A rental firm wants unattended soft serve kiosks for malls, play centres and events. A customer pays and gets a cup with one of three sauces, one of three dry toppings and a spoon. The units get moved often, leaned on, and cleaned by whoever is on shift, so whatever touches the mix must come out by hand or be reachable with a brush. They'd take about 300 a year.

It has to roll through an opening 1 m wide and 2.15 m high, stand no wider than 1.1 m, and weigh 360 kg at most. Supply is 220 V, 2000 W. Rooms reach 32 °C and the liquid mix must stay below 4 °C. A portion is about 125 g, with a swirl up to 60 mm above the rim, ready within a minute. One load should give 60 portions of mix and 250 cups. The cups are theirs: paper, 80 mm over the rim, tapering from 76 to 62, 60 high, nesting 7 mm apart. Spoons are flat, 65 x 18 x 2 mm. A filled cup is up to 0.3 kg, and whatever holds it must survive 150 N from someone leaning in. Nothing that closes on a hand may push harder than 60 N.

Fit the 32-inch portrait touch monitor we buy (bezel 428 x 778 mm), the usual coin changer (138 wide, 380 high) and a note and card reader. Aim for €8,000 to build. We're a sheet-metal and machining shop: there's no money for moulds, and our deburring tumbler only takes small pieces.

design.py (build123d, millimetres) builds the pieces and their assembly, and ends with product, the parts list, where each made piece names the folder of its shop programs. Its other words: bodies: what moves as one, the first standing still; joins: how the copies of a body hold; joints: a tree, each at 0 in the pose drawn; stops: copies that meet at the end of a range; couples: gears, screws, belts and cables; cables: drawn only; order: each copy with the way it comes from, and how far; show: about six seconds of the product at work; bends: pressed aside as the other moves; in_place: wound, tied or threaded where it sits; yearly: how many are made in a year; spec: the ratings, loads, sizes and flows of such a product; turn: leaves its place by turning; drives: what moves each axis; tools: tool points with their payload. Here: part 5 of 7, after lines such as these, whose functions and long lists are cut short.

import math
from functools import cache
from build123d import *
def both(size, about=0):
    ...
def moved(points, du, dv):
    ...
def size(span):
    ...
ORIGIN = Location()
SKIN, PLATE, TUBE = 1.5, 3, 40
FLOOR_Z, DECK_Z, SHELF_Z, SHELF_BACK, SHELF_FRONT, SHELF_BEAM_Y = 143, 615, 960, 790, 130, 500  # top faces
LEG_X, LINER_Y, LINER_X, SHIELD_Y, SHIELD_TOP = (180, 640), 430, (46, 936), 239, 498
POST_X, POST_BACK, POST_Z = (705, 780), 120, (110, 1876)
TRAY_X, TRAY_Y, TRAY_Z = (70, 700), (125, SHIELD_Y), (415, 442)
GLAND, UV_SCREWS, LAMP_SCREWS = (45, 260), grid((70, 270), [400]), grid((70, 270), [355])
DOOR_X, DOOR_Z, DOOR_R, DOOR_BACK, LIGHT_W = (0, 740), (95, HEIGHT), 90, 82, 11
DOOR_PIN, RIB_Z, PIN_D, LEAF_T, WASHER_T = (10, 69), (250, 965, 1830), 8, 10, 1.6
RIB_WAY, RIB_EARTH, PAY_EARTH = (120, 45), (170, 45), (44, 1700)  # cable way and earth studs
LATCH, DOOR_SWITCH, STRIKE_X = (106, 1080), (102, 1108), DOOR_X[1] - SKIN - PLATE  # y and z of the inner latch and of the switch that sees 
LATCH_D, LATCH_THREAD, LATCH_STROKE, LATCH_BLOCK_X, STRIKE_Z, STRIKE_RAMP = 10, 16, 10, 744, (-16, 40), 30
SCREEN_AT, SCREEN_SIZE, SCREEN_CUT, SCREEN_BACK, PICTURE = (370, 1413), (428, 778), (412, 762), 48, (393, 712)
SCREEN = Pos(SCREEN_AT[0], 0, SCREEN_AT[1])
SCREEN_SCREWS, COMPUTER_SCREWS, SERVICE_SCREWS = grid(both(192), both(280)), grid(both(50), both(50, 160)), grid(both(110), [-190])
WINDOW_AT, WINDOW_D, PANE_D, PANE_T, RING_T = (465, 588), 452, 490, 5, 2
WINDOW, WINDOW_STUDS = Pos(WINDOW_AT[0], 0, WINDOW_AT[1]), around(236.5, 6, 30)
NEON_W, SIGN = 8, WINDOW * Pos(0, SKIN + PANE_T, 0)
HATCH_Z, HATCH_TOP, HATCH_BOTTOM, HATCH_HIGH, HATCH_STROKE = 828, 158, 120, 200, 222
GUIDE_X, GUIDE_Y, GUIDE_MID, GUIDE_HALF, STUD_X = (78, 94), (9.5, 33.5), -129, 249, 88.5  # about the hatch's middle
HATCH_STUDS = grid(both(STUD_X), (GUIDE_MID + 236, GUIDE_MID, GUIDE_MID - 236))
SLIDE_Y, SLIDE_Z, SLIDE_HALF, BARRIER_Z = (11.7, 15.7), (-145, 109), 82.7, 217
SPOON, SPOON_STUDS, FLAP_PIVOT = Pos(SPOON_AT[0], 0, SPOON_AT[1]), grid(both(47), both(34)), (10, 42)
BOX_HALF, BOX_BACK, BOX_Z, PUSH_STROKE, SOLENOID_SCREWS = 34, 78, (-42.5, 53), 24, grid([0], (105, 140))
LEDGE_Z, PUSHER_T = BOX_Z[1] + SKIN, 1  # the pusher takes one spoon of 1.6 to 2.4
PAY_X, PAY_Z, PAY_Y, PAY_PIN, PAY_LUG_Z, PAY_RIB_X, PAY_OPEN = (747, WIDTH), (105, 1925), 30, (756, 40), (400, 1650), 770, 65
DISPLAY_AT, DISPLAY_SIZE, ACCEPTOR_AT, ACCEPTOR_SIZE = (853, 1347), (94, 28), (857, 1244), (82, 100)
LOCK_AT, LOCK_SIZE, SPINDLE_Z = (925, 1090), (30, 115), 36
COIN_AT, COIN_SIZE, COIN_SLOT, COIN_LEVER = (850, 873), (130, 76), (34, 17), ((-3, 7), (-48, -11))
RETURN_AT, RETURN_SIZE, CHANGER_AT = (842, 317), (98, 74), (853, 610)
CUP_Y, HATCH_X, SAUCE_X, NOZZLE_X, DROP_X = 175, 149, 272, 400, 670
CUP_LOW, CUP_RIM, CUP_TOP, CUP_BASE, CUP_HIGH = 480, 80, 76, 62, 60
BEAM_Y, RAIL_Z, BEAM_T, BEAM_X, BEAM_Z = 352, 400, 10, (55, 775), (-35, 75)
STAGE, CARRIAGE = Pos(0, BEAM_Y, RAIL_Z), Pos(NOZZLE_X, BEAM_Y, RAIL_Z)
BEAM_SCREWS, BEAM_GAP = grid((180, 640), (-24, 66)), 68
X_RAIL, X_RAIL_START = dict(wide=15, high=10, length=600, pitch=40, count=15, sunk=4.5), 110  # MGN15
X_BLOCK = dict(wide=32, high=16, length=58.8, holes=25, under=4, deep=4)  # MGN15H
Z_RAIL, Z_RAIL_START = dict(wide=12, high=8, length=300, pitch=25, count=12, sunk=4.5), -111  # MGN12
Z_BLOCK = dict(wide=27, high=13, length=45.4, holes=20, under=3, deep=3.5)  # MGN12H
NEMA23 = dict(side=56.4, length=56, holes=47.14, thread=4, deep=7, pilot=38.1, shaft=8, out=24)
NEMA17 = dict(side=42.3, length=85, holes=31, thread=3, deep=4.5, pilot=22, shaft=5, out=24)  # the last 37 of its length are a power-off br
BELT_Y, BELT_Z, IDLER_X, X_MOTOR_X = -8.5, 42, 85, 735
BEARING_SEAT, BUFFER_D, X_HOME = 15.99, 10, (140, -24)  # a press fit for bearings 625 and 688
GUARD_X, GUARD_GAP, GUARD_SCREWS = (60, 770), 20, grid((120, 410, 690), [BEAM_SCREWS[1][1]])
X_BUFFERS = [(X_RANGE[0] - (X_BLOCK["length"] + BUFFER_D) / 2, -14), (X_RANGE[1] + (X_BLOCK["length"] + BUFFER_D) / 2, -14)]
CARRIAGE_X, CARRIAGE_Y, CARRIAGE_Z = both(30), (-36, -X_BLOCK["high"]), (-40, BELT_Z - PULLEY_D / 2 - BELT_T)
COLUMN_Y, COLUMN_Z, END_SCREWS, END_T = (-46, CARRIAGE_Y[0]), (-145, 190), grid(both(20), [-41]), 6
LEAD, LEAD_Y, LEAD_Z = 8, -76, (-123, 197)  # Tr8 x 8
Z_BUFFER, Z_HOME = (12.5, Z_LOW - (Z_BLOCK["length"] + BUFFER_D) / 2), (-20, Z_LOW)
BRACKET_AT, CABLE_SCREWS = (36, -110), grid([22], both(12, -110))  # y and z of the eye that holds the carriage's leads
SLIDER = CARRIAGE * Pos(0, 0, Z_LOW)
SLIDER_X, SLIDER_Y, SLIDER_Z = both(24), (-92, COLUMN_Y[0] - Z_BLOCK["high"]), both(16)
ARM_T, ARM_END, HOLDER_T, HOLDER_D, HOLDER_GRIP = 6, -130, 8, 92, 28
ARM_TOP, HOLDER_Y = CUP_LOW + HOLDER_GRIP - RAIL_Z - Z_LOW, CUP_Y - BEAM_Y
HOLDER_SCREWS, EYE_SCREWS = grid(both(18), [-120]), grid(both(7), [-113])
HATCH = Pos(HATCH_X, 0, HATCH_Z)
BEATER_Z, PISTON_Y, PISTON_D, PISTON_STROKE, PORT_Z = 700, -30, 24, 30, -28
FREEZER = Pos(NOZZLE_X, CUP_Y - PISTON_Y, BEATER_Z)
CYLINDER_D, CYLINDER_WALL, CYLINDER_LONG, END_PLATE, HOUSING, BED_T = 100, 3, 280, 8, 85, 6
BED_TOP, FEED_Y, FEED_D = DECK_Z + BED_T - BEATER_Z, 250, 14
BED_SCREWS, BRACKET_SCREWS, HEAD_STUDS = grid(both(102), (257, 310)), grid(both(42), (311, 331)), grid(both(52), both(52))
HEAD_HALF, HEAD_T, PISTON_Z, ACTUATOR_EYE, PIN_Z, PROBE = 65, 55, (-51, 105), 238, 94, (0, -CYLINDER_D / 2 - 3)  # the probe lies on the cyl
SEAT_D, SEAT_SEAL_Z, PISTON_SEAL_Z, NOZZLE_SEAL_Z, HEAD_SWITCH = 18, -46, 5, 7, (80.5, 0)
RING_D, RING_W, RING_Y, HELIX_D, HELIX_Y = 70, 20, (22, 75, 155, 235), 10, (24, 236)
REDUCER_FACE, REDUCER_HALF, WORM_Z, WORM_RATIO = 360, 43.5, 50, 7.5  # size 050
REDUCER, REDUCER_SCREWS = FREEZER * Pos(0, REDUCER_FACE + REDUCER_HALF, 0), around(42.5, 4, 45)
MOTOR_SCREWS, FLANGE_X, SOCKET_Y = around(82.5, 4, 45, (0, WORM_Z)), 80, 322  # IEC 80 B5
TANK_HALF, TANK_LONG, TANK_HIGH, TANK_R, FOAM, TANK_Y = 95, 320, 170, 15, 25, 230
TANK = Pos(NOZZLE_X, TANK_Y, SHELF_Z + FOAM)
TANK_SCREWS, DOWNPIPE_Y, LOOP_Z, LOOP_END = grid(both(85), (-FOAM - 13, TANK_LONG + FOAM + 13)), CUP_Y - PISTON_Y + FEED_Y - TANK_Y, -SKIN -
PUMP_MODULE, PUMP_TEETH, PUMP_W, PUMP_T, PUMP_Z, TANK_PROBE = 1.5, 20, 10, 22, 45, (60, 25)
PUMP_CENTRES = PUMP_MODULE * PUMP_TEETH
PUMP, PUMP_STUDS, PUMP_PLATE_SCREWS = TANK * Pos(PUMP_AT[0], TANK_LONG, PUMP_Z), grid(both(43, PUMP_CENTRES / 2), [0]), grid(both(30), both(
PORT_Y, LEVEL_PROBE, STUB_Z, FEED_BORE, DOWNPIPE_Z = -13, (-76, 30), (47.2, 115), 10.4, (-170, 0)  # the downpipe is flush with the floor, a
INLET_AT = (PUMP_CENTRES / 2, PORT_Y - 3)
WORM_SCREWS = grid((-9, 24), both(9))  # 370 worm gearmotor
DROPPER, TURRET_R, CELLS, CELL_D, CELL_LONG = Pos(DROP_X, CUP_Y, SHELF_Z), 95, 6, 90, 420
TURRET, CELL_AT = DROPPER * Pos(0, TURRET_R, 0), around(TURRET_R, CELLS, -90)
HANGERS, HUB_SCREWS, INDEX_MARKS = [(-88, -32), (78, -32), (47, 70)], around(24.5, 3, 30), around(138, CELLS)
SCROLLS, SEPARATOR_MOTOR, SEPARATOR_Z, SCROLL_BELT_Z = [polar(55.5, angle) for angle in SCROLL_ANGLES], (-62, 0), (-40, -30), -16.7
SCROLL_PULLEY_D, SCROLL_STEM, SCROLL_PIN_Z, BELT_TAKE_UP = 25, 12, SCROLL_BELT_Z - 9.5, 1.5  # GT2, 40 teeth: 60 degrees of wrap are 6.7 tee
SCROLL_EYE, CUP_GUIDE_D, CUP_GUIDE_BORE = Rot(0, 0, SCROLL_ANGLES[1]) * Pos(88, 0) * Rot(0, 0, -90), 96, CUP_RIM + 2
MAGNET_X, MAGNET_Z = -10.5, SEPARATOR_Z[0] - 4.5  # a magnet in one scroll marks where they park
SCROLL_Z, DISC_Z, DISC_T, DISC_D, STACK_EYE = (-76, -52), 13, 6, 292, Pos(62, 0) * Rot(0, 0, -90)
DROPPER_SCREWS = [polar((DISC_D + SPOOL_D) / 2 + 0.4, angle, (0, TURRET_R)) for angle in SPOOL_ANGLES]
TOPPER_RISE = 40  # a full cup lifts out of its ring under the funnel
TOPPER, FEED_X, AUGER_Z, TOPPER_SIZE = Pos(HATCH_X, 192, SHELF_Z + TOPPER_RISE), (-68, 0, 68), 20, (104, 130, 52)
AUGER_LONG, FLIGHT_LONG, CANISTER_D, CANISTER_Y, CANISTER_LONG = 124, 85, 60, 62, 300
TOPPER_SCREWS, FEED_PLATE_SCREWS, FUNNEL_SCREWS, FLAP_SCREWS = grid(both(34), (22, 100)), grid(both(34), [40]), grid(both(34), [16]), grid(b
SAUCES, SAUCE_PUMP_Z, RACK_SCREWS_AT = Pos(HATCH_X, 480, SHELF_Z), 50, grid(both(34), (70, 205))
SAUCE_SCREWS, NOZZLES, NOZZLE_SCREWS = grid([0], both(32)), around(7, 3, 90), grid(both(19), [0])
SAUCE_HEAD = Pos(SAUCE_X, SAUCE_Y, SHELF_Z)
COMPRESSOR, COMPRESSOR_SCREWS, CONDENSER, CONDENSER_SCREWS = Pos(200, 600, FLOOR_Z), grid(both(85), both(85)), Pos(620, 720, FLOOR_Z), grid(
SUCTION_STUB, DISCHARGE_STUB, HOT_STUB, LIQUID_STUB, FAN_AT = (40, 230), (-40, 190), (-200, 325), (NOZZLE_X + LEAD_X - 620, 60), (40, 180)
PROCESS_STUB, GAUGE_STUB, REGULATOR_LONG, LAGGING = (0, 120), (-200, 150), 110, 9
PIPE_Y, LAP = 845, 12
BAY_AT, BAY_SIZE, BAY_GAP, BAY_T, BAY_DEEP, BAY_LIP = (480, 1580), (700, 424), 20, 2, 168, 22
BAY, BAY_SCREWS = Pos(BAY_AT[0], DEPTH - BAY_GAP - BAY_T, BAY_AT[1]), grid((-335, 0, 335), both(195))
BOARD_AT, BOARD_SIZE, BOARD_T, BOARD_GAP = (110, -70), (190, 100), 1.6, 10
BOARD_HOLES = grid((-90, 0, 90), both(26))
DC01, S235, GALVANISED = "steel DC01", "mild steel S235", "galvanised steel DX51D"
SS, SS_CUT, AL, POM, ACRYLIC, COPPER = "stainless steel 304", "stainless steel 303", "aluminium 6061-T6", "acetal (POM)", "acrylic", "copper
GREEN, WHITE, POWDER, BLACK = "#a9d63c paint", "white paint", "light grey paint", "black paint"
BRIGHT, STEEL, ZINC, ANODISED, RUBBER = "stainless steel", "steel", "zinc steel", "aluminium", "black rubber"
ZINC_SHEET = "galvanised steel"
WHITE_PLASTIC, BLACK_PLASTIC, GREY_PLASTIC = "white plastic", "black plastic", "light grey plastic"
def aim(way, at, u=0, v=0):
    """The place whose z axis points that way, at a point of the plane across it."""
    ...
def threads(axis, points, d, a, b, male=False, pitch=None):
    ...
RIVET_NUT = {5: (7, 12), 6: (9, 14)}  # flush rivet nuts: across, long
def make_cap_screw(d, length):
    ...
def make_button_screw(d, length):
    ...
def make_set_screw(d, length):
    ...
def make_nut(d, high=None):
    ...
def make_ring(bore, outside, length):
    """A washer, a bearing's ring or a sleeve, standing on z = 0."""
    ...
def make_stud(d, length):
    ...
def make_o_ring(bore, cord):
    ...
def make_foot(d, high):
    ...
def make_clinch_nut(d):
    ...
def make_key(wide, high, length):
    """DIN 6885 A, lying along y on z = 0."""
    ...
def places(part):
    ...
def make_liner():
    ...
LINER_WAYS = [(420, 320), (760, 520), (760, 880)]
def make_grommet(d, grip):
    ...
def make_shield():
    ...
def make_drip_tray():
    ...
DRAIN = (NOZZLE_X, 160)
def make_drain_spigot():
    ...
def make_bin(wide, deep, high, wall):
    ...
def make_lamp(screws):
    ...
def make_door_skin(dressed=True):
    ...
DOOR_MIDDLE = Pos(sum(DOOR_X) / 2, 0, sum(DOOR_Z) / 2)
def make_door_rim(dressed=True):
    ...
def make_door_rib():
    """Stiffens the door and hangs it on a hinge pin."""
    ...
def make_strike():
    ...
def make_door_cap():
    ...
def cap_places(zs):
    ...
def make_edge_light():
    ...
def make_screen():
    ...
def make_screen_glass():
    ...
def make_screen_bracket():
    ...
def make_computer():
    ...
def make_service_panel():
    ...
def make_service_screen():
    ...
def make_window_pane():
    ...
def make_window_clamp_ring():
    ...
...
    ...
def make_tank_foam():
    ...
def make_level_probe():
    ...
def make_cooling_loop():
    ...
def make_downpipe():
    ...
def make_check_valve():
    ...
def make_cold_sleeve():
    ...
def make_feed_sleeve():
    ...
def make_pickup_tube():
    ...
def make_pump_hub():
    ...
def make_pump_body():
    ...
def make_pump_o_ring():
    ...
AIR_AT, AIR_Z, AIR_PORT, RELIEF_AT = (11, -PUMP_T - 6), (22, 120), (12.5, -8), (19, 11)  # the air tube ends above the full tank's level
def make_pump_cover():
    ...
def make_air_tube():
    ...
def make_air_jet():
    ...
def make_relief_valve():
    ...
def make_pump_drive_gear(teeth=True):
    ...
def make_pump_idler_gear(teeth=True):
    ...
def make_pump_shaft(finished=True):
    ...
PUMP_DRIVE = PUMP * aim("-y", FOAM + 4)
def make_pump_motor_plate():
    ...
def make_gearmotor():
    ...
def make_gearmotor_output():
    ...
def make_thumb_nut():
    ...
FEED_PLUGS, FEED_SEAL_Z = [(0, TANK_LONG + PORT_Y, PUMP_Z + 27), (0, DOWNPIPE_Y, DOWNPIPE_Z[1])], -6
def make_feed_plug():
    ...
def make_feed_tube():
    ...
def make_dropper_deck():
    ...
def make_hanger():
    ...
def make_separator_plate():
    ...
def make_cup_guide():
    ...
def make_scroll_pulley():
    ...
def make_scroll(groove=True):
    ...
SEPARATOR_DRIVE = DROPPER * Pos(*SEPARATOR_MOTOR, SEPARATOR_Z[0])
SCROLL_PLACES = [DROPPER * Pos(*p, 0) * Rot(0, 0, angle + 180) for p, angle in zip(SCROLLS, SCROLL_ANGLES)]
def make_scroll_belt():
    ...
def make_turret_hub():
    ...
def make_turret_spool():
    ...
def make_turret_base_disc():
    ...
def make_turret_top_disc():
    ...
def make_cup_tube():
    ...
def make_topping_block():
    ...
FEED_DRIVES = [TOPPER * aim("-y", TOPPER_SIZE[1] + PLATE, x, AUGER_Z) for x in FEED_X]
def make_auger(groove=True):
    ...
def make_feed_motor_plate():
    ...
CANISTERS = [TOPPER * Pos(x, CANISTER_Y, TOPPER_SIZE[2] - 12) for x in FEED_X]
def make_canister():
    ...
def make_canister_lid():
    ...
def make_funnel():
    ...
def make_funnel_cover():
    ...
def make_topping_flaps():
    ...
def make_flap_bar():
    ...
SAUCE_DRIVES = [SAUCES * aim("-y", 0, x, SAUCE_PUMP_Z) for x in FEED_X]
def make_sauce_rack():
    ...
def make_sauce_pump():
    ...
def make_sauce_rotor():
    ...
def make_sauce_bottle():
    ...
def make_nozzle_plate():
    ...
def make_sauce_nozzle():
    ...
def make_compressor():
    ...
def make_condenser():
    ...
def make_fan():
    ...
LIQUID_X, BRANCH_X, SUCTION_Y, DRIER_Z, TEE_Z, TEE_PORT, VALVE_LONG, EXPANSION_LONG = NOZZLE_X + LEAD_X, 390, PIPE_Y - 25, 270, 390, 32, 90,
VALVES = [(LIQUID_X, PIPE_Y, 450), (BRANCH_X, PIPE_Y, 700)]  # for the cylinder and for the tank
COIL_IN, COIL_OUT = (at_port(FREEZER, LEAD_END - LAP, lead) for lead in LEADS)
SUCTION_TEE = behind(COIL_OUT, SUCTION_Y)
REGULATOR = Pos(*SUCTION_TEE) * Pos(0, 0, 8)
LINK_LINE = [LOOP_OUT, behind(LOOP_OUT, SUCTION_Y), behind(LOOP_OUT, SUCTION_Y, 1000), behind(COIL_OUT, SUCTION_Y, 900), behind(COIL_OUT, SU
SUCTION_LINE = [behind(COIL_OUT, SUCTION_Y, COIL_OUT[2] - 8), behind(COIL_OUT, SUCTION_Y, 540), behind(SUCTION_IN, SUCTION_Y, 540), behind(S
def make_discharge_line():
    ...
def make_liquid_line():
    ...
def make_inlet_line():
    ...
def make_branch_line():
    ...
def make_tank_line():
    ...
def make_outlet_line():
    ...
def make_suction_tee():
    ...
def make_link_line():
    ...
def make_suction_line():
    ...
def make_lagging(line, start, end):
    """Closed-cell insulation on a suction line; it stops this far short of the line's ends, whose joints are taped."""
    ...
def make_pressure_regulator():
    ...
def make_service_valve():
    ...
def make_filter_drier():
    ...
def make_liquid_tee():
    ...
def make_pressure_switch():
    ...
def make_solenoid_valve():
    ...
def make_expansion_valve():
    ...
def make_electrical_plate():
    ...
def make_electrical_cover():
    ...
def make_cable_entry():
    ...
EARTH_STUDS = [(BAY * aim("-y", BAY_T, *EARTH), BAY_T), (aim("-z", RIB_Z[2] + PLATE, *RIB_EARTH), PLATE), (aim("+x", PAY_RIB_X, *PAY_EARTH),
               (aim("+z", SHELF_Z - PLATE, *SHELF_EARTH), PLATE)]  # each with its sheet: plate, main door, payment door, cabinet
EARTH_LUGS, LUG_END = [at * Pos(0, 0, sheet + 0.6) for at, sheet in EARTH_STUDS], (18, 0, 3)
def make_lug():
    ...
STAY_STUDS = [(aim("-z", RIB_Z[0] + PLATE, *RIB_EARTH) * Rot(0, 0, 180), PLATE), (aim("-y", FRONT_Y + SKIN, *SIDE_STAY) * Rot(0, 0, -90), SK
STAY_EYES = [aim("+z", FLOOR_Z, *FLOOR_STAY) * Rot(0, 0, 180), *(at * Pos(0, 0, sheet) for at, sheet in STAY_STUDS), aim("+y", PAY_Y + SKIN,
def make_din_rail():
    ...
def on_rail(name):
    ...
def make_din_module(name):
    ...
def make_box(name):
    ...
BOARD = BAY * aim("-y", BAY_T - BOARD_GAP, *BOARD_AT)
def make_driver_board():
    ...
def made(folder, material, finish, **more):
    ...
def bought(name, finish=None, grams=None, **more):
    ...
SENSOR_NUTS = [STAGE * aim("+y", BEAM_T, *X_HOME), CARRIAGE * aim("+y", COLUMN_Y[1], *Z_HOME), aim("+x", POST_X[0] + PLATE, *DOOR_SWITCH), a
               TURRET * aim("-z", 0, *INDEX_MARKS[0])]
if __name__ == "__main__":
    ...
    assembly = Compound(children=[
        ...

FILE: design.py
        ORIGIN * make_liner(),  # Liner-1
        *[aim("+y", LINER_Y, *p) * make_grommet(32, 1) for p in LINER_WAYS],  # Grommet
        ORIGIN * make_shield(),  # Shield-1
        ORIGIN * make_drip_tray(),  # Drip tray-1
        Pos(*DRAIN, TRAY_Z[0] + 1) * make_drain_spigot(),  # Drain spigot-1
        Pos(DRAIN[0], 155, FLOOR_Z) * make_bin(325, 118, 150, 2),  # Waste tub-1
        Pos(855, 155, FLOOR_Z) * make_bin(130, 118, 220, 1),  # Cash box-1
        Pos(0, 0, SHELF_Z - PLATE) * make_lamp(UV_SCREWS),  # UV lamp-1
        Pos(0, 0, SHELF_Z - PLATE) * make_lamp(LAMP_SCREWS),  # Chamber lamp-1
        ORIGIN * make_door_skin(),  # Door skin-1
        *[DOOR_MIDDLE * Rot(0, turn, 0) * make_door_rim() for turn in (0, 180)],  # Door rim
        *[Pos(0, 0, z) * make_door_rib() for z in RIB_Z],  # Door rib
        aim("-z", RIB_Z[1] + PLATE, *RIB_WAY) * make_grommet(22, PLATE),  # Door grommet-1
        Pos(STRIKE_X, *LATCH) * make_strike(),  # Strike-1
        *[at * make_door_cap() for at in cap_places(DOOR_Z)],  # Door cap
        DOOR_MIDDLE * make_edge_light(),  # Edge light-1
        SCREEN * make_screen(),  # Screen-1
        SCREEN * make_screen_glass(),  # Screen glass-1
        *[SCREEN * Rot(0, turn, 0) * make_screen_bracket() for turn in (0, 180)],  # Screen bracket
        SCREEN * Pos(0, SCREEN_BACK, 0) * make_computer(),  # Computer-1
        SCREEN * Pos(0, SCREEN_BACK, SERVICE_SCREWS[0][1]) * make_service_panel(),  # Service panel-1
        SCREEN * Pos(0, SCREEN_BACK + 30, SERVICE_SCREWS[0][1]) * make_service_screen(),  # Service screen-1
        WINDOW * Pos(0, SKIN, 0) * make_window_pane(),  # Window pane-1
        WINDOW * Pos(0, SKIN + PANE_T, 0) * make_window_clamp_ring(),  # Window clamp ring-1
        WINDOW * make_window_trim(),  # Window trim-1
        SIGN * make_neon(SWIRL),  # Neon swirl-1
        SIGN * make_neon([[(-109, -68), (-77, -162, 5), (77, -162, 5), (109, -68)]]),  # Neon cup-1
        SIGN * make_neon(DRIP),  # Neon drip-1
        *[SIGN * Pos(x, 0, z) * Rot(0, -angle, 0) * make_neon([[(0, 0), (22, 0)]]) for x, z, angle in RAYS],  # Neon ray
        HATCH * make_hatch_frame(),  # Hatch frame-1
        *[HATCH * Pos(0, 0, GUIDE_MID) * Rot(0, turn, 0) * make_hatch_guide() for turn in (0, 180)],  # Hatch guide
        *[HATCH * aim("+y", SKIN, *p) * make_guide_spacer() for p in HATCH_STUDS if p[1] < GUIDE_MID],  # Guide spacer
        HATCH * make_hatch(),  # Hatch-1
        HATCH * make_hatch_rack(),  # Hatch rack-1
        HATCH_DRIVE * make_hatch_pinion(),  # Hatch pinion-1
        HATCH * make_hatch_motor_plate(),  # Hatch motor plate-1
        HATCH_DRIVE * make_worm_motor(),  # Hatch motor-1
        HATCH_DRIVE * make_worm_output(),  # Hatch motor output-1
        HATCH * Pos(0, sum(SLIDE_Y) / 2, SLIDE_Z[1]) * make_sensing_edge(),  # Sensing edge-1
        HATCH * Pos(GUIDE_X[0] - 1.5, SLIDE_Y[1], GUIDE_MID + HATCH_STROKE / 2) * make_hatch_magnet(),  # Hatch magnet-1
        *[at * make_eye() for at in HATCH_SWITCHES],  # Hatch switch
        *[at * make_eye() for at in BARRIERS],  # Light barrier
        SPOON * make_spoon_frame(),  # Spoon frame-1
        SPOON * make_spoon_box(),  # Spoon box-1
        SPOON * Pos(0, 0, BOX_Z[0] - SKIN) * make_spoon_floor(),  # Spoon floor-1
        SPOON * Pos(0, 0, BOX_Z[1]) * make_spoon_ledge(),  # Spoon ledge-1
        SPOON * Pos(0, FLAP_PIVOT[0] + 3.5, FLAP_PIVOT[1] + 7) * Rot(-45, 0, 0) * make_spoon_deflector(),  # Spoon deflector-1
        *[SPOON * Pos(x, 49.5, LEDGE_Z) * make_spoon_gate_strip() for x in both(BOX_HALF + 3.5)],  # Spoon gate strip
        SPOON * Pos(0, 49.5, LEDGE_Z + PLATE) * make_spoon_magazine(),  # Spoon magazine-1
        SPOON * make_spoon_pusher(),  # Spoon pusher-1
        SPOON * make_solenoid(),  # Spoon solenoid-1
        SPOON * aim("+y", PLUNGER_Y, 0, PLUNGER_Z) * make_plunger(),  # Spoon plunger-1
        SPOON * Pos(0, *FLAP_PIVOT) * make_spoon_flap(),  # Spoon flap-1
        ORIGIN * make_payment_skin(),  # Payment skin-1
        ORIGIN * make_payment_rim(),  # Payment rim-1
        Pos(PAY_RIB_X, 0, 0) * make_payment_rib(),  # Payment rib-1
        *[at * make_payment_cap() for at in cap_places(PAY_Z)],  # Payment cap
        *[Pos(*PAY_PIN, z) * make_payment_lug() for z in PAY_LUG_Z],  # Payment lug
        *[on_pay(at) * make_coin_chute() for at in CHUTES],  # Coin chute
        on_pay(CHUTES[1]) * make_cash_chute(),  # Cash chute-1
        on_pay(DISPLAY_AT) * make_display(),  # Display-1
        on_pay(DISPLAY_AT) * make_display_window(),  # Display window-1
        on_pay(ACCEPTOR_AT) * make_acceptor_base(),  # Acceptor base-1
        on_pay(ACCEPTOR_AT) * make_acceptor_bezel(),  # Acceptor bezel-1
        on_pay(ACCEPTOR_AT) * Pos(0, SKIN, 0) * make_note_stacker(),  # Note stacker-1
        on_pay(LOCK_AT) * make_lock_housing(),  # Lock housing-1
        SPINDLE * make_lock_handle(),  # Lock handle-1
        SPINDLE * Pos(0, CAM_Y, 0) * make_lock_cam(),  # Lock cam-1
        on_pay(COIN_AT) * make_coin_plate(),  # Coin plate-1
        on_pay(COIN_AT) * aim("-y", -6, *COIN_SLOT) * make_ring(38, 46, 3),  # Coin ring-1
        on_pay(COIN_AT) * aim("-y", -6, *COIN_SLOT) * make_coin_slot(),  # Coin slot-1
        on_pay(COIN_AT) * make_coin_lever(),  # Coin lever-1
        on_pay(RETURN_AT) * make_coin_return_cup(),  # Coin return cup-1
        on_pay(CHANGER_AT) * Pos(0, SKIN, 0) * make_coin_changer(),  # Coin changer-1
        STAGE * make_x_beam(),  # X beam-1
        *[STAGE * aim("+y", BEAM_T, *p) * make_beam_spacer() for p in BEAM_SCREWS],  # Beam spacer
        STAGE * Pos(X_RAIL_START, 0, 0) * make_rail(**X_RAIL),  # X rail-1
        CARRIAGE * Pos(0, COLUMN_Y[0], Z_RAIL_START) * Rot(0, -90, 0) * make_rail(**Z_RAIL),  # Z rail-1
        CARRIAGE * make_rail_block(X_RAIL, X_BLOCK),  # X block-1
        SLIDER * Pos(0, COLUMN_Y[0], 0) * Rot(0, -90, 0) * make_rail_block(Z_RAIL, Z_BLOCK),  # Z block-1
        *[at * make_buffer() for at in [*(STAGE * aim("-y", 0, *p) for p in X_BUFFERS), CARRIAGE * aim("-y", COLUMN_Y[0], *Z_BUFFER)]],  # Buffer
        CARRIAGE * Pos(0, SLIDER_Y[1] - 1, COLUMN_Z[1]) * make_foot(10, 3),  # Top buffer-1
        *[at * make_home_sensor() for at in [STAGE * aim("-y", CARRIAGE_Y[1] + 1.5, *X_HOME), CARRIAGE * aim("-y", SLIDER_Y[1] + 1.5, *Z_HOME)]],  # Home sensor
        *[at * make_nut(8, 4) for at in SENSOR_NUTS],  # Sensor nut
        STAGE * aim("-y", BEAM_T, X_MOTOR_X, BELT_Z) * make_stepper(NEMA23),  # X motor-1
        CARRIAGE * Pos(0, LEAD_Y, COLUMN_Z[0] - END_T) * Rot(0, 0, 180) * make_stepper(NEMA17),  # Z motor-1
        STAGE * aim("-y", BEAM_T, X_MOTOR_X, BELT_Z) * make_stepper_rotor(NEMA23),  # X rotor-1
        CARRIAGE * Pos(0, LEAD_Y, COLUMN_Z[0] - END_T) * make_stepper_rotor(NEMA17),  # Z rotor-1
        STAGE * aim("-y", BELT_Y, X_MOTOR_X, BELT_Z) * make_pulley(),  # X pulley-1
        STAGE * aim("-y", BELT_Y, IDLER_X, BELT_Z) * make_idler_wheel(),  # Idler wheel-1
        *[STAGE * aim("-y", BELT_Y + d, IDLER_X, BELT_Z) * make_ring(5, 8.5, 5) for d in (0, 5)],  # Idler bearing inner
        *[STAGE * aim("-y", BELT_Y + d, IDLER_X, BELT_Z) * make_ring(8.56, 16, 5) for d in (0, 5)],  # Idler bearing outer
        STAGE * aim("-y", 0, IDLER_X, BELT_Z) * make_idler_spacer(),  # Idler spacer-1
        STAGE * aim("+y", BEAM_T, IDLER_X, BELT_Z) * make_idler_nut_plate(),  # Idler nut plate-1
        STAGE * make_belt_guard(),  # Belt guard-1
        *[STAGE * aim("-y", 0, *p) * make_ring(4.3, 8, GUARD_GAP) for p in GUARD_SCREWS],  # Guard spacer
        STAGE * Pos(0, BELT_Y, 0) * make_x_belt(),  # X belt-1
        CARRIAGE * make_x_carriage(),  # X carriage-1
        CARRIAGE * Pos(0, 0, CARRIAGE_Z[1]) * make_belt_clamp(),  # Belt clamp-1
        CARRIAGE * make_z_column(),  # Z column-1
        CARRIAGE * make_cable_bracket(),  # Cable bracket-1
        CARRIAGE * aim("+x", 10, *BRACKET_AT) * make_grommet(22, 2),  # Carriage grommet-1
        CARRIAGE * Pos(0, 0, COLUMN_Z[0] - END_T) * make_z_motor_plate(),  # Z motor plate-1
        CARRIAGE * Pos(0, 0, COLUMN_Z[1]) * make_z_bearing_plate(),  # Z bearing plate-1
        CARRIAGE * Pos(0, LEAD_Y, COLUMN_Z[1] + 2) * make_ring(8, 10.6, 5),  # Z bearing inner-1
        CARRIAGE * Pos(0, LEAD_Y, COLUMN_Z[1] + 2) * make_ring(10.66, 16, 5),  # Z bearing outer-1
        CARRIAGE * Pos(0, LEAD_Y, LEAD_Z[0]) * make_stud(8, size(LEAD_Z)),  # Lead screw-1
        SLIDER * Pos(0, LEAD_Y, SLIDER_Z[0]) * make_lead_nut(),  # Lead nut-1
        CARRIAGE * Pos(0, LEAD_Y, LEAD_Z[0]) * make_coupling(),  # Coupling-1
        SLIDER * make_z_slider(),  # Z slider-1
        SLIDER * make_arm(),  # Arm-1
        SLIDER * Pos(0, 0, ARM_TOP) * make_cup_holder(),  # Cup holder-1
        SLIDER * Pos(0, EYE_SCREWS[0][1], ARM_TOP + HOLDER_T) * make_eye(),  # Cup sensor-1
        Pos(NOZZLE_X, CUP_Y, CUP_LOW) * make_cups(1),  # Cup-1
        FREEZER * make_freezer_front_plate(),  # Freezer front plate-1
        FREEZER * Pos(0, CYLINDER_LONG, 0) * make_freezer_rear_plate(),  # Freezer rear plate-1
        FREEZER * aim("+y", CYLINDER_LONG) * make_seal_housing(),  # Seal housing-1
        FREEZER * make_freezing_cylinder(),  # Freezing cylinder-1
        FREEZER * Pos(0, FEED_Y, STUB_Z[0]) * make_feed_stub(),  # Feed stub-1
        FREEZER * make_evaporator_coil(),  # Evaporator coil-1
        FREEZER * Pos(0, 0, BED_TOP - BED_T) * make_freezer_bed(),  # Freezer bed-1
        FREEZER * make_freezer_cover(),  # Freezer cover-1
        FREEZER * make_freezer_foam(),  # Freezer foam-1
        *[at * make_probe() for at in [FREEZER * aim("+y", CYLINDER_LONG + END_PLATE, *PROBE), TANK * aim("+y", TANK_LONG + FOAM, *TANK_PROBE)]],  # Temperature probe
        FREEZER * Pos(HEAD_SWITCH[0], 0, HEAD_SWITCH[1]) * Rot(90, 0, 0) * Rot(0, 0, -90) * make_eye(),  # Head switch-1
        FREEZER * aim("+y", CYLINDER_LONG) * make_ring(20, 35, 6),  # Beater seal-1
        FREEZER * make_drive_bracket(),  # Drive bracket-1
        FREEZER * aim("+y", CYLINDER_LONG + END_PLATE) * make_centring_sleeve(),  # Centring sleeve-1
        FREEZER * make_bed_lagging(),  # Bed lagging-1
        REDUCER * make_reducer(),  # Reducer-1
        REDUCER * make_worm_wheel(),  # Worm wheel-1
        REDUCER * Pos(0, 0, WORM_Z) * make_worm(),  # Worm-1
        REDUCER * Pos(FLANGE_X, 0, WORM_Z) * make_beater_motor(),  # Beater motor-1
        REDUCER * Pos(FLANGE_X, 0, WORM_Z) * make_beater_rotor(),  # Beater rotor-1
        REDUCER * make_drive_socket(),  # Drive socket-1
        REDUCER * Pos(0, 0, 8.5) * make_key(8, 7, 50),  # Socket key-1
        REDUCER * aim("+y", 46) * make_ring(8.4, 32, 3),  # Socket washer-1
        FREEZER * make_beater_shaft(),  # Beater shaft-1
        on_beater(RING_Y[3]) * make_beater_hub(),  # Beater hub-1
        *[on_beater(y, ahead) * make_beater_ring() for y, ahead in zip(RING_Y, (90, 90, 270))],  # Beater ring
        *[on_beater(HELIX_Y[0], ahead) * make_beater_helix() for ahead in (0, 180)],  # Beater helix
        *[at * make_scraper_blade() for at in BLADES],  # Scraper blade
        *[at * Pos(0, 0, RING_D / 2) * make_ring(SHOULDER[0], 12, 3) for at in BLADES],  # Blade cushion
        *[at * Pos(0, 0, RING_D / 2) * make_blade_screw() for at in BLADES],  # Blade screw
        FREEZER * Pos(0, 5, 0) * make_end_pusher(),  # End pusher-1
        FREEZER * make_dispense_head(),  # Dispense head-1
        FREEZER * aim("+y", -1.2) * make_o_ring(102, 3),  # Head seal-1
        FREEZER * Pos(0, -12, 0) * make_idler_rod(),  # Idler rod-1
        SPOUT * make_nozzle(),  # Nozzle-1
        SPOUT * Pos(0, 0, NOZZLE_SEAL_Z) * make_o_ring(20, 2.5),  # Nozzle seal-1
        PISTON * make_piston(),  # Piston-1
        PISTON * Pos(0, 0, PISTON_SEAL_Z) * make_o_ring(20, 2.5),  # Piston seal-1
        PISTON * Pos(0, 0, SEAT_SEAL_Z) * make_o_ring(14, 2.5),  # Seat seal-1
        *[FREEZER * aim("+y", END_PLATE, *p) * Pos(0, 0, -85) * make_stud(8, 85) for p in HEAD_STUDS],  # Head stud
        *[FREEZER * aim("-y", -HEAD_T, *p) * make_hand_nut() for p in HEAD_STUDS],  # Hand nut
        PISTON * make_valve_actuator(),  # Valve actuator-1
        PISTON * make_actuator_rod(),  # Actuator rod-1
        PISTON * aim("-x", (0.1 - PISTON_D) / 2, 0, PIN_Z) * make_release_screw(),  # Release screw-1
        FREEZER * aim("-y", 0, 0, ACTUATOR_EYE) * make_actuator_spacer(),  # Actuator spacer-1
        TANK * make_tank_trough(),  # Tank trough-1
        TANK * make_tank_front(),  # Tank front-1
        TANK * make_tank_rear(),  # Tank rear-1
        TANK * make_tank_jacket(),  # Tank jacket-1
        TANK * make_jacket_front(),  # Jacket front-1
        TANK * make_jacket_rear(),  # Jacket rear-1
        TANK * Pos(0, 0, TANK_HIGH) * make_tank_rim(),  # Tank rim-1
        TANK * Pos(0, TANK_LONG / 2, TANK_HIGH + SKIN) * make_tank_lid(),  # Tank lid-1
        TANK * Pos(0, TANK_LONG / 2, TANK_HIGH + SKIN + 1) * make_lid_knob(),  # Lid knob-1
        TANK * Pos(0, TANK_LONG / 2, TANK_HIGH + SKIN + 1) * make_lid_lagging(),  # Lid lagging-1
        TANK * make_tank_foam(),  # Tank foam-1
        TANK * aim("+y", JACKET_Y[1], *LEVEL_PROBE) * make_level_probe(),  # Level probe-1
        TANK * make_cooling_loop(),  # Cooling loop-1
        TANK * Pos(0, DOWNPIPE_Y, DOWNPIPE_Z[0]) * make_downpipe(),  # Downpipe-1
        PUMP * Pos(PUMP_CENTRES / 2, PORT_Y, 15) * make_check_valve(),  # Check valve-1
        *[FREEZER * Pos(0, FEED_Y, 0) * Rot(0, 0, turn) * make_feed_sleeve() for turn in (0, 180)],  # Feed sleeve
        TANK * Pos(0, DOWNPIPE_Y, -SKIN) * make_cold_sleeve(),  # Cold sleeve-1
        PUMP * Pos(*INLET_AT, 3 - PUMP_Z) * make_pickup_tube(),  # Pickup tube-1
        PUMP * make_pump_hub(),  # Pump hub-1
        PUMP * aim("+y", SKIN) * make_ring(10, 18, 5),  # Pump seal-1
        PUMP * make_pump_body(),  # Pump body-1
        PUMP * make_pump_o_ring(),  # Pump O-ring-1
        PUMP * make_pump_cover(),  # Pump cover-1
        PUMP * Pos(*AIR_AT, AIR_Z[0]) * make_air_tube(),  # Air tube-1
        PUMP * Pos(*AIR_AT, AIR_Z[1]) * make_air_jet(),  # Air jet-1
        PUMP * aim("-y", -PUMP_T - 12, *RELIEF_AT) * make_relief_valve(),  # Relief valve-1
        PUMP * aim("+y", 0.05 - PUMP_T) * make_pump_drive_gear(),  # Pump drive gear-1
        PUMP * aim("+y", 0.05 - PUMP_T, PUMP_CENTRES) * Rot(0, 0, 180 / PUMP_TEETH) * make_pump_idler_gear(),  # Pump idler gear-1
        PUMP * aim("+y", 0.5 - PUMP_T, PUMP_CENTRES) * make_stud(10, 20),  # Pump pin-1
        PUMP * make_pump_shaft(),  # Pump shaft-1
        PUMP * make_pump_motor_plate(),  # Pump motor plate-1
        PUMP_DRIVE * make_gearmotor(),  # Pump motor-1
        PUMP_DRIVE * make_gearmotor_output(),  # Pump motor output-1
        *[PUMP * aim("-y", 0, *p) * make_stud(5, 45) for p in PUMP_STUDS],  # Pump stud
        *[PUMP * aim("-y", -PUMP_T - 12, *p) * make_thumb_nut() for p in PUMP_STUDS],  # Thumb nut
        *[TANK * Pos(*p) * make_feed_plug() for p in FEED_PLUGS],  # Feed plug
        *[TANK * Pos(x, y, z + FEED_SEAL_Z) * make_o_ring(8, 1.5) for x, y, z in FEED_PLUGS],  # Feed seal
        TANK * make_feed_tube(),  # Feed tube-1
        DROPPER * make_dropper_deck(),  # Dropper deck-1
        *[DROPPER * Pos(*p, SEPARATOR_Z[1]) * make_hanger() for p in HANGERS],  # Hanger
        DROPPER * make_separator_plate(),  # Separator plate-1
        DROPPER * make_cup_guide(),  # Cup guide-1
        *[at * make_scroll() for at in SCROLL_PLACES],  # Scroll
        *[at * aim("+x", -10, 0, SCROLL_PIN_Z) * make_ring(1.8, 3, 20) for at in SCROLL_PLACES],  # Scroll pin
        SCROLL_PLACES[1] * aim("-x", MAGNET_X, 0, MAGNET_Z) * make_stud(6, 3),  # Scroll magnet-1
        DROPPER * Pos(0, 0, SEPARATOR_Z[0]) * SCROLL_EYE * Rot(0, 180, 0) * make_eye(),  # Scroll sensor-1
        TURRET * Pos(*INDEX_MARKS[0], DISC_Z - 1.5) * make_home_sensor(),  # Index sensor-1
        *[DROPPER * Pos(*p, 0) * make_turret_spool() for p in DROPPER_SCREWS],  # Turret spool
        SEPARATOR_DRIVE * make_gearmotor(),  # Separator motor-1
        SEPARATOR_DRIVE * make_gearmotor_output(),  # Separator motor output-1
        *[at * Pos(0, 0, SCROLL_BELT_Z) * make_scroll_pulley() for at in SCROLL_PLACES],  # Scroll pulley
        DROPPER * Pos(*SEPARATOR_MOTOR, SCROLL_BELT_Z) * make_pulley(SCROLL_PULLEY_D, 30),  # Separator pulley-1
        DROPPER * Pos(0, 0, SCROLL_BELT_Z) * make_scroll_belt(),  # Scroll belt-1
        DROPPER * Pos(0, 0, SEPARATOR_Z[0]) * STACK_EYE * Rot(0, 180, 0) * make_eye(),  # Stack sensor-1
        TURRET * make_gearmotor(),  # Turret motor-1
        TURRET * make_gearmotor_output(),  # Turret motor output-1

        TURRET * make_turret_hub(),  # Turret hub-1
        TURRET * Pos(0, 0, DISC_Z) * make_turret_base_disc(),  # Turret base disc-1
        TURRET * Pos(0, 0, DISC_Z + DISC_T + CELL_LONG) * make_turret_top_disc(),  # Turret top disc-1
        *[TURRET * Pos(*p, DISC_Z + DISC_T) * make_cup_tube() for p in CELL_AT],  # Cup tube
        DROPPER * Pos(0, 0, SCROLL_Z[1] + 3 - CUP_HIGH) * make_cups(7),  # Cup stack-1
        TOPPER * make_topping_block(),  # Topping block-1
        *[TOPPER * Pos(*p, -TOPPER_RISE) * make_ring(5.3, 15, TOPPER_RISE) for p in TOPPER_SCREWS],  # Topping spacer
        *[at * Pos(0, 0, AUGER_LONG + 6) * Rot(180, 0, 0) * make_auger() for at in FEED_DRIVES],  # Auger
        TOPPER * make_feed_motor_plate(),  # Feed motor plate-1
        *[at * make_gearmotor() for at in FEED_DRIVES],  # Feed motor
        *[at * make_gearmotor_output() for at in FEED_DRIVES],  # Feed motor output
        *[at * make_canister() for at in CANISTERS],  # Canister
        *[at * Pos(0, 0, CANISTER_LONG) * make_canister_lid() for at in CANISTERS],  # Canister lid
        TOPPER * make_funnel(),  # Funnel-1
        TOPPER * make_funnel_cover(),  # Funnel cover-1
        TOPPER * make_topping_flaps(),  # Topping flaps-1
        TOPPER * make_flap_bar(),  # Flap bar-1
        SAUCES * make_sauce_rack(),  # Sauce rack-1
        *[at * make_sauce_pump() for at in SAUCE_DRIVES],  # Sauce pump
        *[at * make_sauce_rotor() for at in SAUCE_DRIVES],  # Sauce rotor
        *[SAUCES * Pos(x, 138, 2) * make_sauce_bottle() for x in FEED_X],  # Sauce bottle
        SAUCE_HEAD * make_nozzle_plate(),  # Nozzle plate-1
        *[SAUCE_HEAD * Pos(*p, -80) * make_sauce_nozzle() for p in NOZZLES],  # Sauce nozzle
        COMPRESSOR * make_compressor(),  # Compressor-1
        CONDENSER * make_condenser(),  # Condenser-1
        CONDENSER * aim("+y", 0, *FAN_AT) * make_fan(),  # Fan-1
        ORIGIN * make_discharge_line(),  # Discharge line-1
        ORIGIN * make_liquid_line(),  # Liquid line-1
        ORIGIN * make_inlet_line(),  # Inlet line-1
        ORIGIN * make_branch_line(),  # Branch line-1
        ORIGIN * make_tank_line(),  # Tank line-1
        Pos(*COIL_OUT) * make_outlet_line(),  # Outlet line-1
        Pos(*SUCTION_TEE) * make_suction_tee(),  # Suction tee-1
        ORIGIN * make_link_line(),  # Link line-1
        ORIGIN * make_suction_line(),  # Suction line-1
        REGULATOR * make_pressure_regulator(),  # Pressure regulator-1
        Pos(*SUCTION_TEE) * aim("-x", -10) * make_pressure_switch(),  # Low pressure switch-1
        *[at * make_service_valve() for at in (COMPRESSOR * aim("+y", 110 - LAP, *PROCESS_STUB), CONDENSER * aim("+y", 90 - LAP, *GAUGE_STUB))],  # Service valve
        ORIGIN * make_lagging([COIL_OUT, SUCTION_TEE], 0, 22),  # Outlet lagging-1
        ORIGIN * make_lagging(LINK_LINE, 0, 14),  # Link lagging-1
        ORIGIN * make_lagging(SUCTION_LINE, 14, 14),  # Suction lagging-1
        Pos(LIQUID_X, PIPE_Y, DRIER_Z) * make_filter_drier(),  # Filter drier-1
        Pos(LIQUID_X, PIPE_Y, TEE_Z) * make_liquid_tee(),  # Liquid tee-1
        aim("-y", PIPE_Y - 10, LIQUID_X, TEE_Z + TEE_PORT) * make_pressure_switch(),  # Pressure switch-1
        *[Pos(*p) * make_solenoid_valve() for p in VALVES],  # Solenoid valve
        *[Pos(x, y, z + VALVE_LONG) * make_expansion_valve() for x, y, z in VALVES],  # Expansion valve
        BAY * make_electrical_plate(),  # Electrical plate-1
        BAY * make_electrical_cover(),  # Electrical cover-1
        BAY * Pos(0, 0, -BAY_SIZE[1] / 2) * make_cable_entry(),  # Cable entry-1
        *[at * make_stud(5, 12) for at, _ in EARTH_STUDS],  # Earth stud
        *[at * Pos(0, 0, -0.6) * make_ring(5.3, 10, 0.6) for at in EARTH_LUGS],  # Earth washer
        *[at * Pos(0, 0, 1) * make_nut(5) for at in EARTH_LUGS],  # Earth nut
        *[at * make_lug() for at in EARTH_LUGS],  # Earth lug
        *[at * make_stud(5, 12) for at, _ in STAY_STUDS],  # Stay stud
        *[at * make_lug() for at in STAY_EYES],  # Stay eye
        *[at * Pos(0, 0, 1) * make_nut(5) for at in STAY_EYES[1:3]],  # Stay nut
        *[BAY * aim("-y", BAY_GAP + BAY_T, *p) * make_ring(5, 7.1, BAY_GAP) for p in BAY_SCREWS],  # Plate standoff
        *[BAY * aim("-y", BAY_T, *p) * make_ring(3, 4.2, BOARD_GAP) for p in moved(BOARD_HOLES, *BOARD_AT)],  # Board standoff
        BAY * make_din_rail(),  # DIN rail-1
        on_rail("Breaker") * make_din_module("Breaker"),  # Breaker-1
        on_rail("Compressor contactor") * make_din_module("Compressor contactor"),  # Compressor contactor-1
        on_rail("Motion contactor") * make_din_module("Motion contactor"),  # Motion contactor-1
        on_rail("Carrier contactor") * make_din_module("Carrier contactor"),  # Carrier contactor-1
        on_rail("Terminals") * make_din_module("Terminals"),  # Terminals-1
        on_rail("PLC") * make_din_module("PLC"),  # PLC-1
        BAY * make_box("Power supply"),  # Power supply-1
        BAY * make_box("Logic supply"),  # Logic supply-1
        BAY * make_box("Inverter"),  # Inverter-1
        BAY * make_box("X driver"),  # X driver-1
        BAY * make_box("Z driver"),  # Z driver-1
        BAY * make_box("Light controller"),  # Light controller-1
        BOARD * make_driver_board(),  # Driver board-1
        *[at * make_button_screw(3, 6) for at in places("Button screw M3x6")],  # Button screw M3x6
        *[at * make_button_screw(3, 8) for at in places("Button screw M3x8")],  # Button screw M3x8
        *[at * make_button_screw(3, 10) for at in places("Button screw M3x10")],  # Button screw M3x10
        *[at * make_button_screw(3, 12) for at in places("Button screw M3x12")],  # Button screw M3x12
        *[at * make_button_screw(3, 14) for at in places("Button screw M3x14")],  # Button screw M3x14
        *[at * make_button_screw(4, 6) for at in places("Button screw M4x6")],  # Button screw M4x6
        *[at * make_button_screw(4, 6) for at in places("Security screw M4x6")],  # Security screw M4x6
        *[at * make_button_screw(4, 8) for at in places("Button screw M4x8")],  # Button screw M4x8
        *[at * make_button_screw(4, 10) for at in places("Button screw M4x10")],  # Button screw M4x10
        *[at * make_button_screw(4, 12) for at in places("Button screw M4x12")],  # Button screw M4x12
        *[at * make_button_screw(4, 14) for at in places("Button screw M4x14")],  # Button screw M4x14
        *[at * make_knurled_screw() for at in places("Knurled screw M4x14")],  # Knurled screw M4x14
        *[at * make_button_screw(4, 30) for at in places("Button screw M4x30")],  # Button screw M4x30
        *[at * make_button_screw(5, 8) for at in places("Button screw M5x8")],  # Button screw M5x8
        *[at * make_button_screw(5, 10) for at in places("Button screw M5x10")],  # Button screw M5x10
        *[at * make_cap_screw(3, 10) for at in places("Cap screw M3x10")],  # Cap screw M3x10
        *[at * make_cap_screw(3, 12) for at in places("Cap screw M3x12")],  # Cap screw M3x12
        *[at * make_cap_screw(3, 16) for at in places("Cap screw M3x16")],  # Cap screw M3x16
        *[at * make_cap_screw(4, 14) for at in places("Cap screw M4x14")],  # Cap screw M4x14
        *[at * make_cap_screw(4, 16) for at in places("Cap screw M4x16")],  # Cap screw M4x16
        *[at * make_cap_screw(5, 20) for at in places("Cap screw M5x20")],  # Cap screw M5x20
        *[at * make_cap_screw(5, 30) for at in places("Cap screw M5x30")],  # Cap screw M5x30
        *[at * make_cap_screw(5, 100) for at in places("Cap screw M5x100")],  # Cap screw M5x100
        *[at * make_cap_screw(6, 10) for at in places("Cap screw M6x10")],  # Cap screw M6x10
        *[at * make_cap_screw(6, 12) for at in places("Cap screw M6x12")],  # Cap screw M6x12
        *[at * make_cap_screw(6, 14) for at in places("Cap screw M6x14")],  # Cap screw M6x14
        *[at * make_cap_screw(6, 30) for at in places("Cap screw M6x30")],  # Cap screw M6x30
        *[at * make_cap_screw(6, 90) for at in places("Cap screw M6x90")],  # Cap screw M6x90
        *[at * make_cap_screw(8, 16) for at in places("Cap screw M8x16")],  # Cap screw M8x16
        *[at * make_cap_screw(8, 20) for at in places("Cap screw M8x20")],  # Cap screw M8x20
        *[at * make_cap_screw(8, 50) for at in places("Cap screw M8x50")],  # Cap screw M8x50
        *[at * make_cap_screw(10, 35) for at in places("Cap screw M10x35")],  # Cap screw M10x35
        *[at * make_clinch_nut(3) for at in places("Clinch nut M3")],  # Clinch nut M3
        *[at * make_clinch_nut(4) for at in places("Clinch nut M4")],  # Clinch nut M4
        *[at * make_clinch_nut(5) for at in places("Clinch nut M5")],  # Clinch nut M5
        *[at * make_clinch_nut(6) for at in places("Clinch nut M6")],  # Clinch nut M6
        *[at * make_stud(4, 10) for at in places("Clinch stud M4x10")],  # Clinch stud M4x10
        *[at * make_stud(4, 14) for at in places("Clinch stud M4x14")],  # Clinch stud M4x14
        *[at * make_stud(4, 40) for at in places("Clinch stud M4x40")],  # Clinch stud M4x40
        *[at * make_nut(3) for at in places("Nut M3")],  # Nut M3
        *[at * make_nut(4) for at in places("Nut M4")],  # Nut M4
        *[at * make_nut(10) for at in places("Nut M10")],  # Nut M10
        *[at * make_set_screw(3, 6) for at in places("Set screw M3x6")],  # Set screw M3x6
        *[at * make_set_screw(4, 5) for at in places("Set screw M4x5")],  # Set screw M4x5
        *[at * make_set_screw(4, 6) for at in places("Set screw M4x6")],  # Set screw M4x6
        *[at * make_set_screw(4, 8) for at in places("Set screw M4x8")],  # Set screw M4x8
        *[at * make_set_screw(4, 10) for at in places("Set screw M4x10")],  # Set screw M4x10
        *[at * make_set_screw(5, 6) for at in places("Set screw M5x6")],  # Set screw M5x6
    ])

product = {
    "name": "Robotic soft serve vending kiosk",
    "yearly": 300,
    "pieces": {
        "Base rail": made("base_rail", S235, WHITE),
        "Base front": made("base_front", S235, WHITE),
        "Base cross tube": made("base_cross_tube", S235, WHITE),
        "Caster boss": made("caster_boss", S235, WHITE),
        "Caster": bought("locking twin-wheel caster 72 with steel housing, 96 high, M12 stem, 180 kg", ZINC, 620, threads=threads("z", [(0, 0)], 12, 0, 18, True)),
        "Caster wheel": bought("locking twin-wheel caster 72 with steel housing, 96 high, M12 stem, 180 kg", BLACK_PLASTIC, 80),
        "Floor": made("floor", S235, WHITE),
        "Left side": made("left_side", DC01, GREEN),
        "Right side": made("right_side", DC01, GREEN),
        "Roof": made("roof", DC01, WHITE),
        "Back": made("back", DC01, WHITE),
        "Louvre panel": made("louvre_panel", DC01, WHITE),
        "Air duct": made("air_duct", DC01, WHITE),
        "Duct cheek": made("duct_cheek", DC01, WHITE),
        "Lower insect screen": bought("insect gauze 1.2 in a self-adhesive frame 278 x 432", BLACK_PLASTIC, 60),
        "Upper insect screen": bought("insect gauze 1.2 in a self-adhesive frame 728 x 172", BLACK_PLASTIC, 70),
        "Air filter": bought("mesh dust filter 520 x 230 in a magnet frame", BLACK_PLASTIC, 120),
        "Hinge post": made("hinge_post", S235, WHITE),
        "Deck leg": made("deck_leg", S235, WHITE),
        "Rivet nut M6": bought("flush rivet nut M6", ZINC, 3, threads=threads("z", [(0, 0)], 6, 0, RIVET_NUT[6][1])),
        "Rivet nut M5": bought("flush rivet nut M5", ZINC, 2, threads=threads("z", [(0, 0)], 5, 0, RIVET_NUT[5][1])),
        "Deck": made("deck", S235, WHITE),
        "Shelf": made("shelf", S235, WHITE),
        "Shelf beam": made("shelf_beam", S235, WHITE),
        "Main hinge leaf": made("main_hinge_leaf", S235, WHITE),
        "Door post": made("door_post", S235, WHITE),
        "Payment hinge leaf": made("payment_hinge_leaf", S235, WHITE),
        "Lift stop": made("lift_stop", S235, WHITE),
        "Lock keeper": made("lock_keeper", S235, WHITE),
        "Hinge pin": made("hinge_pin", SS_CUT, BRIGHT),
        "Hinge washer": bought("ISO7089 M8", "brass"),
        "Lock switch tab": made("lock_switch_tab", S235, WHITE),
        "Lock switch": bought("inductive safety switch M8 x 1, 24 V, 3 mm range", "nickel", 15, threads=threads("z", [(0, 0)], 8, -2, -32, True, 1)),
        "Switch panel": made("switch_panel", S235, WHITE),
        "Stop button": bought("latching emergency stop button 22, two break contacts, 24 V", "red plastic", 45, threads=threads("z", [(0, 0)], 22, 0, -14, True, 1)),
        "Service key": bought("key switch 22, one make and two break contacts, 24 V", "chrome", 50, threads=threads("z", [(0, 0)], 22, 0, -14, True, 1)),
        "Hold plate": made("hold_plate", S235, WHITE),
        "Hold button": bought("spring-return push button 22, one make contact, 24 V", BLACK_PLASTIC, 40, threads=threads("z", [(0, 0)], 22, 0, -14, True, 1)),
        "Switch nut": bought("ring nut M22 x 1", BLACK_PLASTIC, 3, threads=threads("z", [(0, 0)], 22, 0, 6, False, 1)),
        "Main door gasket": bought("self-adhesive hollow door gasket of soft EPDM foam 10 x 8, frame 742 x 1742", GREY_PLASTIC, 45, material="foam"),
        "Payment door gasket": bought("self-adhesive hollow door gasket of soft EPDM foam 10 x 8, frame 194 x 1742", GREY_PLASTIC, 32, material="foam"),
        "Post tie": made("post_tie", S235, WHITE),
        "Latch block": made("latch_block", S235, WHITE),
        "Latch body": bought("spring plunger M16 x 1.5 with knob, pin 10", BRIGHT, 45, threads=threads("z", [(0, 0)], LATCH_THREAD, 0, LATCH_BLOCK_X - POST_X[1], True, 1.5)),
        "Latch pin": bought("spring plunger M16 x 1.5 with knob, pin 10", BRIGHT, 50),
        "Main door pad": bought("push-in rubber bumper 12 x 3", RUBBER, 1, material="rubber EPDM"),
        "Payment door pad": bought("push-in rubber bumper 18 x 6", RUBBER, 2, material="rubber EPDM"),
        "Door switch": bought("inductive safety switch M8 x 1, 24 V, 3 mm range", "nickel", 15, threads=threads("z", [(0, 0)], 8, -2, -32, True, 1)),
        "Cord gland": bought("cable gland M20 x 1.5", BLACK_PLASTIC, 14, threads=threads("z", [(0, 0)], 20, 0, -10, True, 1.5)),
        "Gland nut": bought("cable gland locknut M20 x 1.5", BLACK_PLASTIC, 3, threads=threads("z", [(0, 0)], 20, 0, 6, False, 1.5)),
        "Liner": made("liner", SS, BRIGHT),
        "Grommet": bought("open rubber grommet for a 32 hole", RUBBER, 5, material="rubber EPDM"),
        "Shield": made("shield", SS, BRIGHT),
        "Drip tray": made("drip_tray", SS, BRIGHT),
        "Drain spigot": made("drain_spigot", SS, BRIGHT),
        "Waste tub": bought("polypropylene waste tub 5 l", WHITE_PLASTIC, 320, material="PP"),
        "Cash box": bought("steel vending cash box", BLACK, 1100),
        "UV lamp": bought("UV-C lamp 24 V 6 W in its holder", "#b9b4f0 plastic", 160),
        "Chamber lamp": bought("white LED tube lamp 24 V 5 W in its holder", WHITE_PLASTIC, 120),
        "Door skin": made("door_skin", DC01, GREEN),
        "Door rim": made("door_rim", DC01, WHITE),
        "Door rib": made("door_rib", S235, WHITE),
        "Door grommet": bought("open rubber grommet for a 22 hole", RUBBER, 3, material="rubber EPDM"),
        "Strike": made("strike", S235, WHITE),
        "Door cap": made("door_cap", DC01, WHITE),
        "Edge light": bought("LED neon flex RGB 24 V 45 W, self-adhesive, closed loop", "#7fdcf0 plastic", 420, material="PVC"),
        "Screen": bought("open-frame touch monitor 32 inch, 24 V 55 W", BLACK, 7800, threads=threads("y", SCREEN_SCREWS + COMPUTER_SCREWS + SERVICE_SCREWS, 4, SCREEN_BACK, SCREEN_BACK - 9)),
        "Screen glass": bought("open-frame touch monitor 32 inch, 24 V 55 W", "#fbf6f8 plastic", 2000),
        "Screen bracket": made("screen_bracket", GALVANISED, ZINC_SHEET),
        "Computer": bought("quad-core vending computer 24 V 12 W with 4G, RS232 and MDB, VESA 100", BLACK, 650),
        "Service panel": bought("7 inch service touch panel 24 V 5 W with stop key", "#cfd0c4 plastic", 700),
        "Service screen": bought("7 inch service touch panel 24 V 5 W with stop key", "#d9d6f2 plastic", 60),
        "Window pane": made("window_pane", ACRYLIC, "clear"),
        "Window clamp ring": made("window_clamp_ring", GALVANISED, ZINC_SHEET),
        "Window trim": made("window_trim", ACRYLIC, "#d5fbf6 plastic"),
        "Neon swirl": bought("LED neon flex 24 V 7 W, ice blue, shaped and self-adhesive", "#bfe6ff plastic", 60, material="PVC"),
        "Neon cup": bought("LED neon flex 24 V 3 W, pink, shaped and self-adhesive", "#ff9fb4 plastic", 30, material="PVC"),
        "Neon drip": bought("LED neon flex 24 V 5 W, yellow, shaped and self-adhesive", "#fbff6a plastic", 45, material="PVC"),
        "Neon ray": bought("LED neon flex 24 V 0.3 W, yellow, self-adhesive", "#fbff6a plastic", 2, material="PVC"),
        "Hatch frame": made("hatch_frame", POM, WHITE_PLASTIC),
        "Hatch guide": made("hatch_guide", POM, WHITE_PLASTIC),
        "Guide spacer": made("guide_spacer", POM, WHITE_PLASTIC),
        "Hatch": made("hatch", ACRYLIC, "#93b23c plastic"),
        "Hatch rack": made("hatch_rack", POM, BLACK_PLASTIC),
        "Hatch pinion": made("hatch_pinion", POM, WHITE_PLASTIC),
        "Hatch motor plate": made("hatch_motor_plate", SS, BRIGHT),
        "Hatch motor": bought("worm gear motor 24 V 0.4 A, 64 rpm, 0.4 N m, with Hall encoder", ZINC, 150, threads=threads("z", WORM_SCREWS, 3, 0, -6)),
        "Hatch motor output": bought("worm gear motor 24 V 0.4 A, 64 rpm, 0.4 N m, with Hall encoder", STEEL, 20),
        "Sensing edge": bought("pressure-sensitive safety edge 6 x 12 x 154, self-adhesive", RUBBER, 14),
        "Hatch magnet": bought("coded magnet for a safety switch, self-adhesive", BLACK_PLASTIC, 10),
        "Hatch switch": bought("coded magnetic safety switch 24 V, two contacts, 20 x 20 x 9", BLACK_PLASTIC, 10),
        "Light barrier": bought("through-beam photoelectric sensor 24 V, 20 x 20 x 9", BLACK_PLASTIC, 10),
        "Spoon frame": made("spoon_frame", SS, BRIGHT),
        "Spoon box": made("spoon_box", SS, BRIGHT),
        "Spoon floor": made("spoon_floor", SS, BRIGHT),
        "Spoon ledge": made("spoon_ledge", SS, BRIGHT),
        "Spoon deflector": made("spoon_deflector", SS, BRIGHT),
        "Spoon gate strip": made("spoon_gate_strip", SS, BRIGHT),
        "Spoon magazine": made("spoon_magazine", SS, BRIGHT),
        "Spoon pusher": made("spoon_pusher", SS, BRIGHT),
        "Spoon solenoid": bought("push solenoid 24 V 1 A, 25 stroke, 8 N, with return spring", ZINC, 190, threads=threads("z", SOLENOID_SCREWS, 3, LEDGE_Z, LEDGE_Z + 6)),
        "Spoon plunger": bought("push solenoid 24 V 1 A, 25 stroke, 8 N, with return spring", STEEL, 35, threads=threads("z", [(0, 0)], 4, 0, 10)),
